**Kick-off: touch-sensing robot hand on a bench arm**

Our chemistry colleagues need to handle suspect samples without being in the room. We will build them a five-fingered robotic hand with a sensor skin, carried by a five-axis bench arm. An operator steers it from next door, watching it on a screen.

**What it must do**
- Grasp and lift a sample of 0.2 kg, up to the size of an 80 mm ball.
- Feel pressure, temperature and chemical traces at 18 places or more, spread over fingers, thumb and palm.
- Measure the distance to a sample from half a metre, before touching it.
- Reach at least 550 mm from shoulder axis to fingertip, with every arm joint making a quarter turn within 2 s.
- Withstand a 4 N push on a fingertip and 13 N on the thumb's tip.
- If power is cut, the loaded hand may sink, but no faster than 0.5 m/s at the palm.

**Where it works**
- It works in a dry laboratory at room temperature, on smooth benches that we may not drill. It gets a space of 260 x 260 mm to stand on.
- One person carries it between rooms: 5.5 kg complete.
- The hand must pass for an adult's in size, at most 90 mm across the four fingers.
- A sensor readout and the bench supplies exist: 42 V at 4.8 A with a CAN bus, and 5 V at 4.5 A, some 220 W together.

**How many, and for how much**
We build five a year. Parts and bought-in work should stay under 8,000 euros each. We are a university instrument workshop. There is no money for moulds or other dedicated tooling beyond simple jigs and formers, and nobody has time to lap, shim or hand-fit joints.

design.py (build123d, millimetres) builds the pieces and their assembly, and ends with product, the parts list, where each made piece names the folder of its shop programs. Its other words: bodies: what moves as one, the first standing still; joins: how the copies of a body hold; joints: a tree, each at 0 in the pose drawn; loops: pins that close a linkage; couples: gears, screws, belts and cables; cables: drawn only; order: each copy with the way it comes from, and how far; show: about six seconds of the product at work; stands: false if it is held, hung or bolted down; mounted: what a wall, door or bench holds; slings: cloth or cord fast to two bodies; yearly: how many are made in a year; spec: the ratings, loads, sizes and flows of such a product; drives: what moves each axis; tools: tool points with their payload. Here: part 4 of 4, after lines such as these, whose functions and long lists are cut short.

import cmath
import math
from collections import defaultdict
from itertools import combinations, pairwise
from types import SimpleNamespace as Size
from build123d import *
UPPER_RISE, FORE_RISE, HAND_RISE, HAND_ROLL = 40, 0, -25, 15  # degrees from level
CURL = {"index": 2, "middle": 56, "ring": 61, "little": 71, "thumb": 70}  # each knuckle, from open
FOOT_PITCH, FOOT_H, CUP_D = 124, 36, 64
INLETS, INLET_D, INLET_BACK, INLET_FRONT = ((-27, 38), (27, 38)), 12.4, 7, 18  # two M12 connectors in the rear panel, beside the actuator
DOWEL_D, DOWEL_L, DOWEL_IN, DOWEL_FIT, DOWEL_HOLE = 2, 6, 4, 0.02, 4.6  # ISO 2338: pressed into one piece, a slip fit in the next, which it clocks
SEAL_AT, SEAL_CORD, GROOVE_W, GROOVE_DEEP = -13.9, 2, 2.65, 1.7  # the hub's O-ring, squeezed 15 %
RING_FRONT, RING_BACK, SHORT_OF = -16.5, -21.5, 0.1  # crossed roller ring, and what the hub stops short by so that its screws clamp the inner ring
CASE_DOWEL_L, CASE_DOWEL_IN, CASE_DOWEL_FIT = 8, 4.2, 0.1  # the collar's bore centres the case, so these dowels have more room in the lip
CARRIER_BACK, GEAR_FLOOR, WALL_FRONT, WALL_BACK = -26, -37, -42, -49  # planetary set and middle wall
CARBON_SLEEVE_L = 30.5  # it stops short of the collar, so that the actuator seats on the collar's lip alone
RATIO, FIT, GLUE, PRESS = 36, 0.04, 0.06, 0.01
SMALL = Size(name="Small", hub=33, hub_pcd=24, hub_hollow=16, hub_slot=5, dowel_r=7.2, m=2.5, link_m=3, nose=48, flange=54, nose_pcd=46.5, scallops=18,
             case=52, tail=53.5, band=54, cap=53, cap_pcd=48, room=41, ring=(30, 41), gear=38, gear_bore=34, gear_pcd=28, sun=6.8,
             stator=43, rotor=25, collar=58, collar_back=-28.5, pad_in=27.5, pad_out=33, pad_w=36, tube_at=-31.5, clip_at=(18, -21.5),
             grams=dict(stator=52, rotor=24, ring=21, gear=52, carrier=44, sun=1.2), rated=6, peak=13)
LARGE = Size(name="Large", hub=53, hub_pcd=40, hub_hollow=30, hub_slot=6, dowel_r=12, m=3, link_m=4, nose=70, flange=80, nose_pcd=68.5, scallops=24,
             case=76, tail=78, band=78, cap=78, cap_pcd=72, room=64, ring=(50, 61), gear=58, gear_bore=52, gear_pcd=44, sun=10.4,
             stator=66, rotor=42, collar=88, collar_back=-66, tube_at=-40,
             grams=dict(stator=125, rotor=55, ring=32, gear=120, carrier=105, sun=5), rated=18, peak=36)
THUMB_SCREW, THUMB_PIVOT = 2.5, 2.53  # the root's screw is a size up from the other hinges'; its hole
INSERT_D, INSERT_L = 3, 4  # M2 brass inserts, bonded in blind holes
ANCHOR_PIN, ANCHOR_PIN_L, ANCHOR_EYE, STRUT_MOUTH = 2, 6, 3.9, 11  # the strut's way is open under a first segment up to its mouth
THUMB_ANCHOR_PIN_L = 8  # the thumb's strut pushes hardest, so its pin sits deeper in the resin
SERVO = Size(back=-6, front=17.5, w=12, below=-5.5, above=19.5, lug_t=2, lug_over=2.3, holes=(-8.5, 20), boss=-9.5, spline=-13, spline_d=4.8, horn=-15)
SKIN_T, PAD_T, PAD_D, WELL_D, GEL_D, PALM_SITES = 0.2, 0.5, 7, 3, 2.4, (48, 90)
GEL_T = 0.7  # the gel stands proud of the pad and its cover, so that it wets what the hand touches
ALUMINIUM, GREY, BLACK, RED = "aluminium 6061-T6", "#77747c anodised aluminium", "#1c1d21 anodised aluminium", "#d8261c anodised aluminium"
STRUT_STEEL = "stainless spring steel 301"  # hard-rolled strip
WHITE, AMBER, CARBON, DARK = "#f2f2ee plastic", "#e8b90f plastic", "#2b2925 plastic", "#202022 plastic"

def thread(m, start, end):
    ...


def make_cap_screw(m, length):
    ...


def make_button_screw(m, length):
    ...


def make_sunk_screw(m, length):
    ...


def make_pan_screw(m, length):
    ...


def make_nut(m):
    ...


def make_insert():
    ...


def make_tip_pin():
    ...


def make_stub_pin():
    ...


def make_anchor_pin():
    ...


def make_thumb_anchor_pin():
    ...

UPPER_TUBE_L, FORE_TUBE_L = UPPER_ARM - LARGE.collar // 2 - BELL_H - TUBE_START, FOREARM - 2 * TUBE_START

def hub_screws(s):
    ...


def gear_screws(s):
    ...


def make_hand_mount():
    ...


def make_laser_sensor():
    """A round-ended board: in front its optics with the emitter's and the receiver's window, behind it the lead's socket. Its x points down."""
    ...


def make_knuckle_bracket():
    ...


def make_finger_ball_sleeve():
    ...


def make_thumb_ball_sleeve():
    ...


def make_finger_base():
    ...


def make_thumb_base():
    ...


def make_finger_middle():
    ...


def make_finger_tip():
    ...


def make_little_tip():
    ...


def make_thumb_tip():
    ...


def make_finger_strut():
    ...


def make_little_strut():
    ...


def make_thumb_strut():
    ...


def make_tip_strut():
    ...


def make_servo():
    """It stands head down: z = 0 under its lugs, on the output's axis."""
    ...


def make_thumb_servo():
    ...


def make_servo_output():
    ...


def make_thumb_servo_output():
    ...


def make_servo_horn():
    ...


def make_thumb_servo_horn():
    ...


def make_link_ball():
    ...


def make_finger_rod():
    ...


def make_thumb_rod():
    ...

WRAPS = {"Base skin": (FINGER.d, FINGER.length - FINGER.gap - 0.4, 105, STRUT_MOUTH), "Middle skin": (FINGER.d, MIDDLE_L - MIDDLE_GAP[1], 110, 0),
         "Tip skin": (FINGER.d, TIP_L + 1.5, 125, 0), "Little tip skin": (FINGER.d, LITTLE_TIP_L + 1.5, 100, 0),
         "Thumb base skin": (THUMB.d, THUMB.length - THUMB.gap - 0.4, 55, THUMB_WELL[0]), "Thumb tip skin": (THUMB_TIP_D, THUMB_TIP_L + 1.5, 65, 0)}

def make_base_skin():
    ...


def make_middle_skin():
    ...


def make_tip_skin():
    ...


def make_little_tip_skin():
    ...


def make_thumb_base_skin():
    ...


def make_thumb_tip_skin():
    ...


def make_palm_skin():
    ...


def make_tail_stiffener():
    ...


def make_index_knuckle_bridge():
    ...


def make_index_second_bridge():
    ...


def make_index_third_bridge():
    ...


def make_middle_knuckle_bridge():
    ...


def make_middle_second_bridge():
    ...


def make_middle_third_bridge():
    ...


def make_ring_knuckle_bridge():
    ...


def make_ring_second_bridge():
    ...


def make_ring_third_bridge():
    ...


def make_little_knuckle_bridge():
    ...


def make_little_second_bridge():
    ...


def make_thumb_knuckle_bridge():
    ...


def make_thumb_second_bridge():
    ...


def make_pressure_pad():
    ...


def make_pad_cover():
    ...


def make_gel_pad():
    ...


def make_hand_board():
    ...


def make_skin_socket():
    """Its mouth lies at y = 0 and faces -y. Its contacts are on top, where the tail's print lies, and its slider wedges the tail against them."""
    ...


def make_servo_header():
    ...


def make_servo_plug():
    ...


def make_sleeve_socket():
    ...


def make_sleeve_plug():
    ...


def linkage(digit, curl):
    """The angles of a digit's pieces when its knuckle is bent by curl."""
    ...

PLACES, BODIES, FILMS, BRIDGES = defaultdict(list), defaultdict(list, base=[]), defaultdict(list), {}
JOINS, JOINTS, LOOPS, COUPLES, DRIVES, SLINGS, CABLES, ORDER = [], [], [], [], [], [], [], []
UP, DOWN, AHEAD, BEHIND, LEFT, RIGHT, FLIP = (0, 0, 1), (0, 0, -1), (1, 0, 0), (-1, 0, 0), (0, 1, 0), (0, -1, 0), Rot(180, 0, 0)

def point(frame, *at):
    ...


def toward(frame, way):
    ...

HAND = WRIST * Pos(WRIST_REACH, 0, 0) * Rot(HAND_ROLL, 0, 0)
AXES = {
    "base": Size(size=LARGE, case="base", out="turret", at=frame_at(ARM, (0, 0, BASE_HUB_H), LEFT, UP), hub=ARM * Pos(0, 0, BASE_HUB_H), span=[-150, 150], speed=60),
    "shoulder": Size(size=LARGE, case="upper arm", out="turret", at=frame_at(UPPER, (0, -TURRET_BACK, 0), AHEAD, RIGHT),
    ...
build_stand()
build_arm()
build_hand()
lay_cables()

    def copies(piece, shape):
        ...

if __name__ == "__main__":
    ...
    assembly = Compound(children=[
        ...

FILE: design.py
        *copies("Insert", make_insert()),  # Insert
        *copies("Thumb servo", make_thumb_servo()),  # Thumb servo
        *copies("Thumb servo output", make_thumb_servo_output()),  # Thumb servo output
        *copies("Thumb servo horn", make_thumb_servo_horn()),  # Thumb servo horn
        *copies("Thumb base", make_thumb_base()),  # Thumb base
        *copies("Thumb base skin", make_thumb_base_skin()),  # Thumb base skin
        *copies("Gel pad", make_gel_pad()),  # Gel pad
        *copies("Thumb rod", make_thumb_rod()),  # Thumb rod
        *copies("Link ball", make_link_ball()),  # Link ball
        *copies("Thumb ball sleeve", make_thumb_ball_sleeve()),  # Thumb ball sleeve
        *copies("Thumb strut", make_thumb_strut()),  # Thumb strut
        *copies("Nut M2", make_nut(2)),  # Nut M2
        *copies("Servo horn", make_servo_horn()),  # Servo horn
        *copies("Thumb tip", make_thumb_tip()),  # Thumb tip
        *copies("Thumb tip skin", make_thumb_tip_skin()),  # Thumb tip skin
        *copies("Thumb anchor pin", make_thumb_anchor_pin()),  # Thumb anchor pin
        *copies("Anchor pin", make_anchor_pin()),  # Anchor pin
        *copies("Little strut", make_little_strut()),  # Little strut
        *copies("Servo", make_servo()),  # Servo
        *copies("Servo output", make_servo_output()),  # Servo output
        *copies("Finger base", make_finger_base()),  # Finger base
        *copies("Base skin", make_base_skin()),  # Base skin
        *copies("Finger rod", make_finger_rod()),  # Finger rod
        *copies("Finger ball sleeve", make_finger_ball_sleeve()),  # Finger ball sleeve
        *copies("Finger strut", make_finger_strut()),  # Finger strut
        *copies("Little tip", make_little_tip()),  # Little tip
        *copies("Little tip skin", make_little_tip_skin()),  # Little tip skin
        *copies("Knuckle bracket", make_knuckle_bracket()),  # Knuckle bracket
        *copies("Stub pin", make_stub_pin()),  # Stub pin
        *copies("Tip strut", make_tip_strut()),  # Tip strut
        *copies("Finger middle", make_finger_middle()),  # Finger middle
        *copies("Middle skin", make_middle_skin()),  # Middle skin
        *copies("Finger tip", make_finger_tip()),  # Finger tip
        *copies("Tip skin", make_tip_skin()),  # Tip skin
        *copies("Tip pin", make_tip_pin()),  # Tip pin
        *copies("Hand board", make_hand_board()),  # Hand board
        *copies("Sleeve socket", make_sleeve_socket()),  # Sleeve socket
        *copies("Servo header", make_servo_header()),  # Servo header
        *copies("Skin socket", make_skin_socket()),  # Skin socket
        *copies("Sleeve plug", make_sleeve_plug()),  # Sleeve plug
        *copies("Servo plug", make_servo_plug()),  # Servo plug
        *copies("Palm skin", make_palm_skin()),  # Palm skin
        *copies("Tail stiffener", make_tail_stiffener()),  # Tail stiffener
        *copies("Pressure pad", make_pressure_pad()),  # Pressure pad
        *copies("Pad cover", make_pad_cover()),  # Pad cover
        *copies("Index knuckle bridge", make_index_knuckle_bridge()),  # Index knuckle bridge
        *copies("Index second bridge", make_index_second_bridge()),  # Index second bridge
        *copies("Index third bridge", make_index_third_bridge()),  # Index third bridge
        *copies("Middle knuckle bridge", make_middle_knuckle_bridge()),  # Middle knuckle bridge
        *copies("Middle second bridge", make_middle_second_bridge()),  # Middle second bridge
        *copies("Middle third bridge", make_middle_third_bridge()),  # Middle third bridge
        *copies("Ring knuckle bridge", make_ring_knuckle_bridge()),  # Ring knuckle bridge
        *copies("Ring second bridge", make_ring_second_bridge()),  # Ring second bridge
        *copies("Ring third bridge", make_ring_third_bridge()),  # Ring third bridge
        *copies("Little knuckle bridge", make_little_knuckle_bridge()),  # Little knuckle bridge
        *copies("Little second bridge", make_little_second_bridge()),  # Little second bridge
        *copies("Thumb knuckle bridge", make_thumb_knuckle_bridge()),  # Thumb knuckle bridge
        *copies("Thumb second bridge", make_thumb_second_bridge()),  # Thumb second bridge
        *copies("Hand mount", make_hand_mount()),  # Hand mount
        *copies("Laser sensor", make_laser_sensor()),  # Laser sensor
        *copies("Nut M2.5", make_nut(2.5)),  # Nut M2.5
        *copies("Nut M3", make_nut(3)),  # Nut M3
        *copies("Button screw M2.5x4", make_button_screw(2.5, 4)),  # Button screw M2.5x4
        *copies("Button screw M2.5x8", make_button_screw(2.5, 8)),  # Button screw M2.5x8
        *copies("Button screw M3x12", make_button_screw(3, 12)),  # Button screw M3x12
        *copies("Button screw M3x6", make_button_screw(3, 6)),  # Button screw M3x6
        *copies("Button screw M3x8", make_button_screw(3, 8)),  # Button screw M3x8
        *copies("Button screw M4x12", make_button_screw(4, 12)),  # Button screw M4x12
        *copies("Button screw M4x6", make_button_screw(4, 6)),  # Button screw M4x6
        *copies("Cap screw M2.5x12", make_cap_screw(2.5, 12)),  # Cap screw M2.5x12
        *copies("Cap screw M2.5x16", make_cap_screw(2.5, 16)),  # Cap screw M2.5x16
        *copies("Cap screw M2.5x20", make_cap_screw(2.5, 20)),  # Cap screw M2.5x20
        *copies("Cap screw M3x10", make_cap_screw(3, 10)),  # Cap screw M3x10
        *copies("Cap screw M3x12", make_cap_screw(3, 12)),  # Cap screw M3x12
        *copies("Cap screw M3x16", make_cap_screw(3, 16)),  # Cap screw M3x16
        *copies("Cap screw M3x20", make_cap_screw(3, 20)),  # Cap screw M3x20
        *copies("Cap screw M4x12", make_cap_screw(4, 12)),  # Cap screw M4x12
        *copies("Cap screw M6x16", make_cap_screw(6, 16)),  # Cap screw M6x16
        *copies("Hinge screw M2.5x25", make_pan_screw(2.5, 25)),  # Hinge screw M2.5x25
        *copies("Hinge screw M2x12", make_pan_screw(2, 12)),  # Hinge screw M2x12
        *copies("Hinge screw M2x14", make_pan_screw(2, 14)),  # Hinge screw M2x14
        *copies("Pan screw M2x10", make_pan_screw(2, 10)),  # Pan screw M2x10
        *copies("Pan screw M2x12", make_pan_screw(2, 12)),  # Pan screw M2x12
        *copies("Pan screw M2x14", make_pan_screw(2, 14)),  # Pan screw M2x14
        *copies("Pan screw M2x16", make_pan_screw(2, 16)),  # Pan screw M2x16
        *copies("Pan screw M2x6", make_pan_screw(2, 6)),  # Pan screw M2x6
        *copies("Pan screw M2x8", make_pan_screw(2, 8)),  # Pan screw M2x8
        *copies("Sunk screw M2x6", make_sunk_screw(2, 6)),  # Sunk screw M2x6
        *copies("Sunk screw M3x12", make_sunk_screw(3, 12)),  # Sunk screw M3x12
        *copies("Sunk screw M4x12", make_sunk_screw(4, 12)),  # Sunk screw M4x12
        *copies("Sunk screw M4x16", make_sunk_screw(4, 16)),  # Sunk screw M4x16
        *copies("Sunk screw M5x16", make_sunk_screw(5, 16)),  # Sunk screw M5x16
    ])


def made(piece, material, finish, **more):
    return {piece: {"folder": piece.lower().replace(" ", "_"), "material": material, "finish": finish, **more}}


def bought(piece, name, finish, material, grams, **more):
    return {piece: {"bought": name, "finish": finish, "material": material, "grams": grams, **more}}


STANDARDS = {"Cap": "ISO4762", "Button": "ISO7380", "Sunk": "ISO10642", "Pan": "ISO7045"}
PIECES = {piece: {"bought": f"{STANDARDS[piece.split()[0]]} {piece.split()[2]}", "finish": "blackened steel" if piece.startswith("Cap") else "stainless steel"}
          for piece in PLACES if " screw M" in piece and piece.split()[0] in STANDARDS}
PIECES |= {"Nut M2": {"bought": "ISO4032 M2"}, "Nut M2.5": {"bought": "ISO4032 M2.5"}, "Nut M3": {"bought": "ISO4032 M3"}, "Nut M12": {"bought": "ISO4035 M12x1"},
           "Stud": {"bought": "ROD M3x14"}, "Tip pin": {"bought": "ISO2338 1.5x10"},
           "Dowel": {"bought": f"ISO2338 {DOWEL_D}x{DOWEL_L}"}, "Case dowel": {"bought": f"ISO2338 {DOWEL_D}x{CASE_DOWEL_L}"}, "Insert": {"bought": f"INSERT M2x{INSERT_L}"},
           "Stub pin": {"bought": "ISO2338 2x4"}, "Anchor pin": {"bought": f"ISO2338 {ANCHOR_PIN}x{ANCHOR_PIN_L}"}, "Thumb anchor pin": {"bought": f"ISO2338 {ANCHOR_PIN}x{THUMB_ANCHOR_PIN_L}"},
           "Bearing inner": {"bought": "BEARING 688"}, "Bearing outer": {"bought": "BEARING 688"}, "Encoder magnet": {"bought": "MAGNET 6x2.5"}}
for m, length, grams in ((2, 12, 0.35), (2, 14, 0.4), (THUMB_SCREW, 25, 1.1)):
    PIECES |= bought(f"Hinge screw M{m}x{length}", f"pan head shoulder screw M{m} x {length}, ground shank {m} h8 x {length - 3}", "stainless steel", "stainless steel 303", grams,
                     threads=[thread(m, (0, 0, 3 - length), (0, 0, -length)) | {"male": True}])
for piece in ("Post", "Panel", "Rear panel", "Box lid"):
    PIECES |= made(piece, ALUMINIUM, BLACK)
for piece in ("Base plate", "Turret foot", "Turret upright", "Shoulder collar", "Shoulder bell", "Tube collar", "Tube spigot", "Elbow cup", "Elbow lid", "Wrist collar", "Tool plate"):
    PIECES |= made(piece, ALUMINIUM, "#45444a anodised aluminium" if piece == "Base plate" else GREY)
for piece in ("Hand mount", "Palm", "Knuckle bracket", "Finger base", "Finger middle", "Finger tip", "Little tip"):
    PIECES |= made(piece, "resin", WHITE)
for piece in ("Thumb base", "Thumb tip"):
    PIECES |= made(piece, "aluminium", GREY)  # printed AlSi10Mg, as a push on the thumb's tip can load its hinge beyond what resin bears
for piece in ("Finger strut", "Little strut", "Thumb strut", "Tip strut"):
    PIECES |= made(piece, STRUT_STEEL, "stainless steel")
for piece in (*WRAPS, *BRIDGES, "Palm skin", "Tail stiffener", "Pad cover"):
    PIECES |= made(piece, "PET", "clear" if piece in BRIDGES else AMBER, flexible=True)
PIECES |= made("Pressure pad", "silicone", "#d9b23a plastic")
for piece in ("Finger ball sleeve", "Thumb ball sleeve"):
    PIECES |= made(piece, "brass C360", "brass")
PIECES |= made("Rotor shaft", "stainless steel 303", "stainless steel") | made("Port cover", ALUMINIUM, RED) | made("Hand board", "FR4", "#1c1d21 plastic")
for s, motor, amps in ((SMALL, "0.19 Nm", 1), (LARGE, "0.56 Nm", 1.2)):
    name, g = s.name, s.grams
    motor, reducer = f"frameless brushless motor {s.stator} x 10, 42 V {amps} A, {motor}", f"planetary reducer {s.gear} mm, two stages, {RATIO}:1"
    roller = f"crossed roller bearing CRBT{s.ring[0]}5A, {s.ring[0]} x {s.ring[1]} x 5"
    PIECES |= (made(f"{name} case", ALUMINIUM, BLACK) | made(f"{name} nose", ALUMINIUM, BLACK) | made(f"{name} hub", ALUMINIUM, RED) | made(f"{name} cap", ALUMINIUM, "#60656d anodised aluminium")
               | made(f"{name} end shield", ALUMINIUM, RED if s is SMALL else BLACK) | made(f"{name} driver board", "FR4", "green plastic") | made(f"{name} retainer", ALUMINIUM, BLACK)
               | bought(f"{name} stator", motor, "copper", "steel", g["stator"]) | bought(f"{name} rotor", motor, "steel", "steel", g["rotor"])
               | bought(f"{name} gear ring", reducer, "blackened steel", "steel", g["gear"], threads=[thread(s.link_m, (x, y, WALL_FRONT), (x, y, GEAR_FLOOR)) for x, y in gear_screws(s)])
               | bought(f"{name} gear carrier", reducer, "steel", "steel", g["carrier"], threads=[thread(s.m, (x, y, RING_BACK), (x, y, CARRIER_BACK)) for x, y in hub_screws(s)])
               | bought(f"{name} gear sun", reducer, "steel", "steel", g["sun"])
               | bought(f"{name} roller inner", roller, "steel", "steel", 0.45 * g["ring"]) | bought(f"{name} roller outer", roller, "steel", "steel", 0.55 * g["ring"])
               | {f"{name} seal": {"bought": f"ORING {s.hub}x{SEAL_CORD}", "material": "rubber NBR"}}
               | bought(f"{name} plug", f"bus plug, Nano-Fit 4 ways 6 A, {s.name.lower()} moulded boot", "#e9e6d6 plastic" if s is SMALL else "#e6d21e plastic", "PA6", 1))
for name, rating, grams in (("Servo", "0.3 Nm stalled, limited to 0.7 A and 0.21 Nm", 12.5), ("Thumb servo", "0.6 Nm stalled, limited to 1.2 A and 0.42 Nm", 19)):
    servo = f"digital micro servo 5 V, metal gears, {rating}"
    PIECES |= bought(name, servo, DARK, "ABS", grams) | bought(f"{name} output", servo, "brass", "brass", 1, threads=[thread(2, (0, 0, SERVO.spline), (0, 0, SERVO.spline + 5.5))])
SUCTION, BALL_LINK = "pump suction cup 64 mm with M6 mount", "M2 ball link rod with flanged balls"
INLET_THREAD = [{"male": True, "d": 12, "pitch": 1, "from": [0, 0, 0], "to": [0, 0, INLET_FRONT]}]
PIECES |= (bought("Suction cup", SUCTION, "black rubber", "rubber NR", 22) | bought("Suction plunger", SUCTION, "#2f6fd0 plastic", "ABS", 6)
           | bought("Suction head", SUCTION, DARK, "ABS", 34, threads=[thread(6, (0, 0, FOOT_H), (0, 0, FOOT_H - 9))])
           | bought("Power inlet", "M12 panel connector, rear mounting, T-coded, 4 ways, 63 V 12 A", "steel", "brass", 9, threads=INLET_THREAD)
           | bought("Hand inlet", "M12 panel connector, rear mounting, A-coded, 17 ways, 30 V 1.5 A a pin", "steel", "brass", 9, threads=INLET_THREAD)
           | bought("Cable bush", "split cable grommet 8 x 6", "black rubber", "rubber EPDM", 0.3) | bought("Cable tie", "cable tie 2.5 x 160", DARK, "PA6", 0.4, flexible=True)
           | bought("Lead grommet", "split sleeve grommet 5.5 x 7", "black rubber", "rubber EPDM", 0.1) | bought("End plug", "bus terminator 120 ohms, Nano-Fit 4 ways", DARK, "PA6", 1)
           | bought("Bus socket", "Molex Nano-Fit 105313 socket, 4 ways 6 A", DARK, "PA6", 0.6)
           | bought("Upper tube", f"carbon fibre tube 32 x 29 x {UPPER_TUBE_L}, cut and drilled", CARBON, "carbon fibre", 22)
           | bought("Forearm tube", f"carbon fibre tube 32 x 29 x {FORE_TUBE_L}, cut and drilled", CARBON, "carbon fibre", 21)
           | bought("Carbon sleeve", f"carbon fibre tube 54 x 52 x {CARBON_SLEEVE_L}", CARBON, "carbon fibre", 8)
           | bought("Base plug", "bus plug, Nano-Fit 4 ways 6 A, angled moulded boot", "#e6d21e plastic", "PA6", 1) | bought("Cable clip", "P-clip for 5 mm cable, M3", DARK, "PA6", 0.4)
           | bought("Bus clip", "P-clip for 4 mm cable, M3", DARK, "PA6", 0.3)
           | bought("Motor socket", "Molex Pico-EZmate 78171 socket, 3 ways 2.5 A", DARK, "PA6", 0.05) | bought("Motor plug", "Molex Pico-EZmate 78172 plug, 3 ways 2.5 A", DARK, "PA6", 0.05)
           | bought("Skin socket", "TE 1-1734839-8 flat cable socket, top contacts, for 0.3 mm, 18 ways 0.5 A", "#e9e6d6 plastic", "PA6", 0.3)
           | bought("Servo horn", "splined horn, one arm", WHITE, "PA6", 0.3) | bought("Thumb servo horn", "splined metal horn, one arm", BLACK, "aluminium", 0.7)
           | bought("Finger rod", BALL_LINK, DARK, "PA6", 1) | bought("Thumb rod", BALL_LINK, DARK, "PA6", 0.8) | bought("Link ball", BALL_LINK, "steel", "steel", 0.3)
           | bought("Gel pad", f"gelatin electrolyte pad {GEL_D} x {GEL_T}", "#4a3a14 plastic", "gelatin", 0.003)
           | bought("Laser sensor", "laser time-of-flight distance sensor 5 V 20 mA, 2 m", DARK, "ABS", 1.5)
           | bought("Servo header", "pin header 2.54 mm, 3 ways 3 A", DARK, "PA6", 0.2) | bought("Servo plug", "servo plug, 3 ways 3 A", DARK, "PA6", 0.4)
           | bought("Sleeve socket", "JST PHD socket, 18 ways 3 A", DARK, "PA6", 0.7) | bought("Sleeve plug", "JST PHD plug, 18 ways 3 A", DARK, "PA6", 0.9))


def pose(base, shoulder, elbow, pitch, roll, curl=None):
    """The arm's angles, and each servo's when all knuckles are bent by curl."""
    servos = {f"{digit} servo": linkage(digit, curl or CURL[digit]).horn - linkage(digit, CURL[digit]).horn for digit in CURL}
    return dict(zip(AXES, (base, shoulder, elbow, pitch, roll))) | servos


product = {
    "name": "Sensor-skin hand on a five-axis arm",
    "yearly": 5,
    "pieces": PIECES,
    "bodies": dict(BODIES),
    "joins": JOINS,
    "joints": JOINTS,
    "loops": LOOPS,
    "couples": COUPLES,
    "drives": DRIVES,
    "slings": SLINGS,
    "tools": [{"on": "Palm-1", "at": point(HAND, 86, 3, -54), "payload_kg": 0.2}],
    # Rails. The current-limited supplies, the brake chopper, the servo pulse driver, the skin's readout and the latching stop button stand on the bench; the button opens both rails.
    #   42 V 4.8 A and CAN: Power inlet > base > shoulder > elbow > pitch > roll, a 4 x 0.5 mm2 lead from socket to socket; the last plug ends the bus with 120 ohms.
    #     Each driver board feeds its own motor (2.4 A peak at most, three cores through the end shield to a keyed plug), measures two phase currents and clamps the bus with a suppressor diode.
    #     It makes 3.3 V for its controller and its encoder chip, which gives the rotor's angle at once. The controller counts the turns and stores them when the arm is parked.
    #     One turn is 10 degrees of the joint: after an unplanned cut each hub is set to the mark on its nose, within 5 degrees, and the encoder gives the rest.
    #     No fans and no holding brakes. When the bus drops, each board's relay falls back and shorts the windings (small 8, large 6 ohms): the hand then sinks at 0.1 m/s by the shoulder and 0.2 m/s by the elbow.
    #   5 V 4.5 A: Hand inlet > sleeve (three cores each way) > Hand board > five servo leads (0.7 A each at most, the thumb's 1.2 A) and the laser sensor's lead (20 mA).
    #     The sleeve's other cores: five servo pulses, I2C for the laser and the four switches, and the skin's row, column, guard and reference lines.
    #     The 21 sensor sites, three sensors each, reach the Hand board over the bridges and the Palm skin's tail, as 7 rows by 9 columns; the rows that aren't read are guarded.
    "cables": CABLES,
    "order": ORDER,
    "stands": False,
    "mounted": [f"Suction cup-{k}" for k in range(1, 5)],
    "show": [{"move": pose(-30, 20, -15, -20, -HAND_ROLL, 4), "seconds": 1.3},
             {"move": pose(15, 0, -42, -62, -HAND_ROLL, 4), "seconds": 1.5},
             {"move": pose(15, 0, -42, -62, -HAND_ROLL, 66), "seconds": 1},
             {"move": pose(-15, 25, -20, -35, 130, 66), "seconds": 1.7},
             {"move": pose(0, 0, 0, 0, 0), "seconds": 1.7}],
    # The loads are the drives' rated torques, a push on a fingertip (its servo gives 2.3 to 3.4 N there) and the most that the thumb's servo gives at its tip.
    "spec": {"grams": 5500, "volts": 42, "watts": 220,
             "loads": [*({"joint": name, "newton_metres": a.size.rated} for name, a in AXES.items() if name in ("base", "shoulder", "elbow")),
                       {"on": "Finger tip-3", "newtons": 4, "way": toward(HAND, UP)},
                       {"on": "Thumb tip-1", "newtons": 13, "way": toward(PLACES["Thumb tip"][0], UP)}]},
}
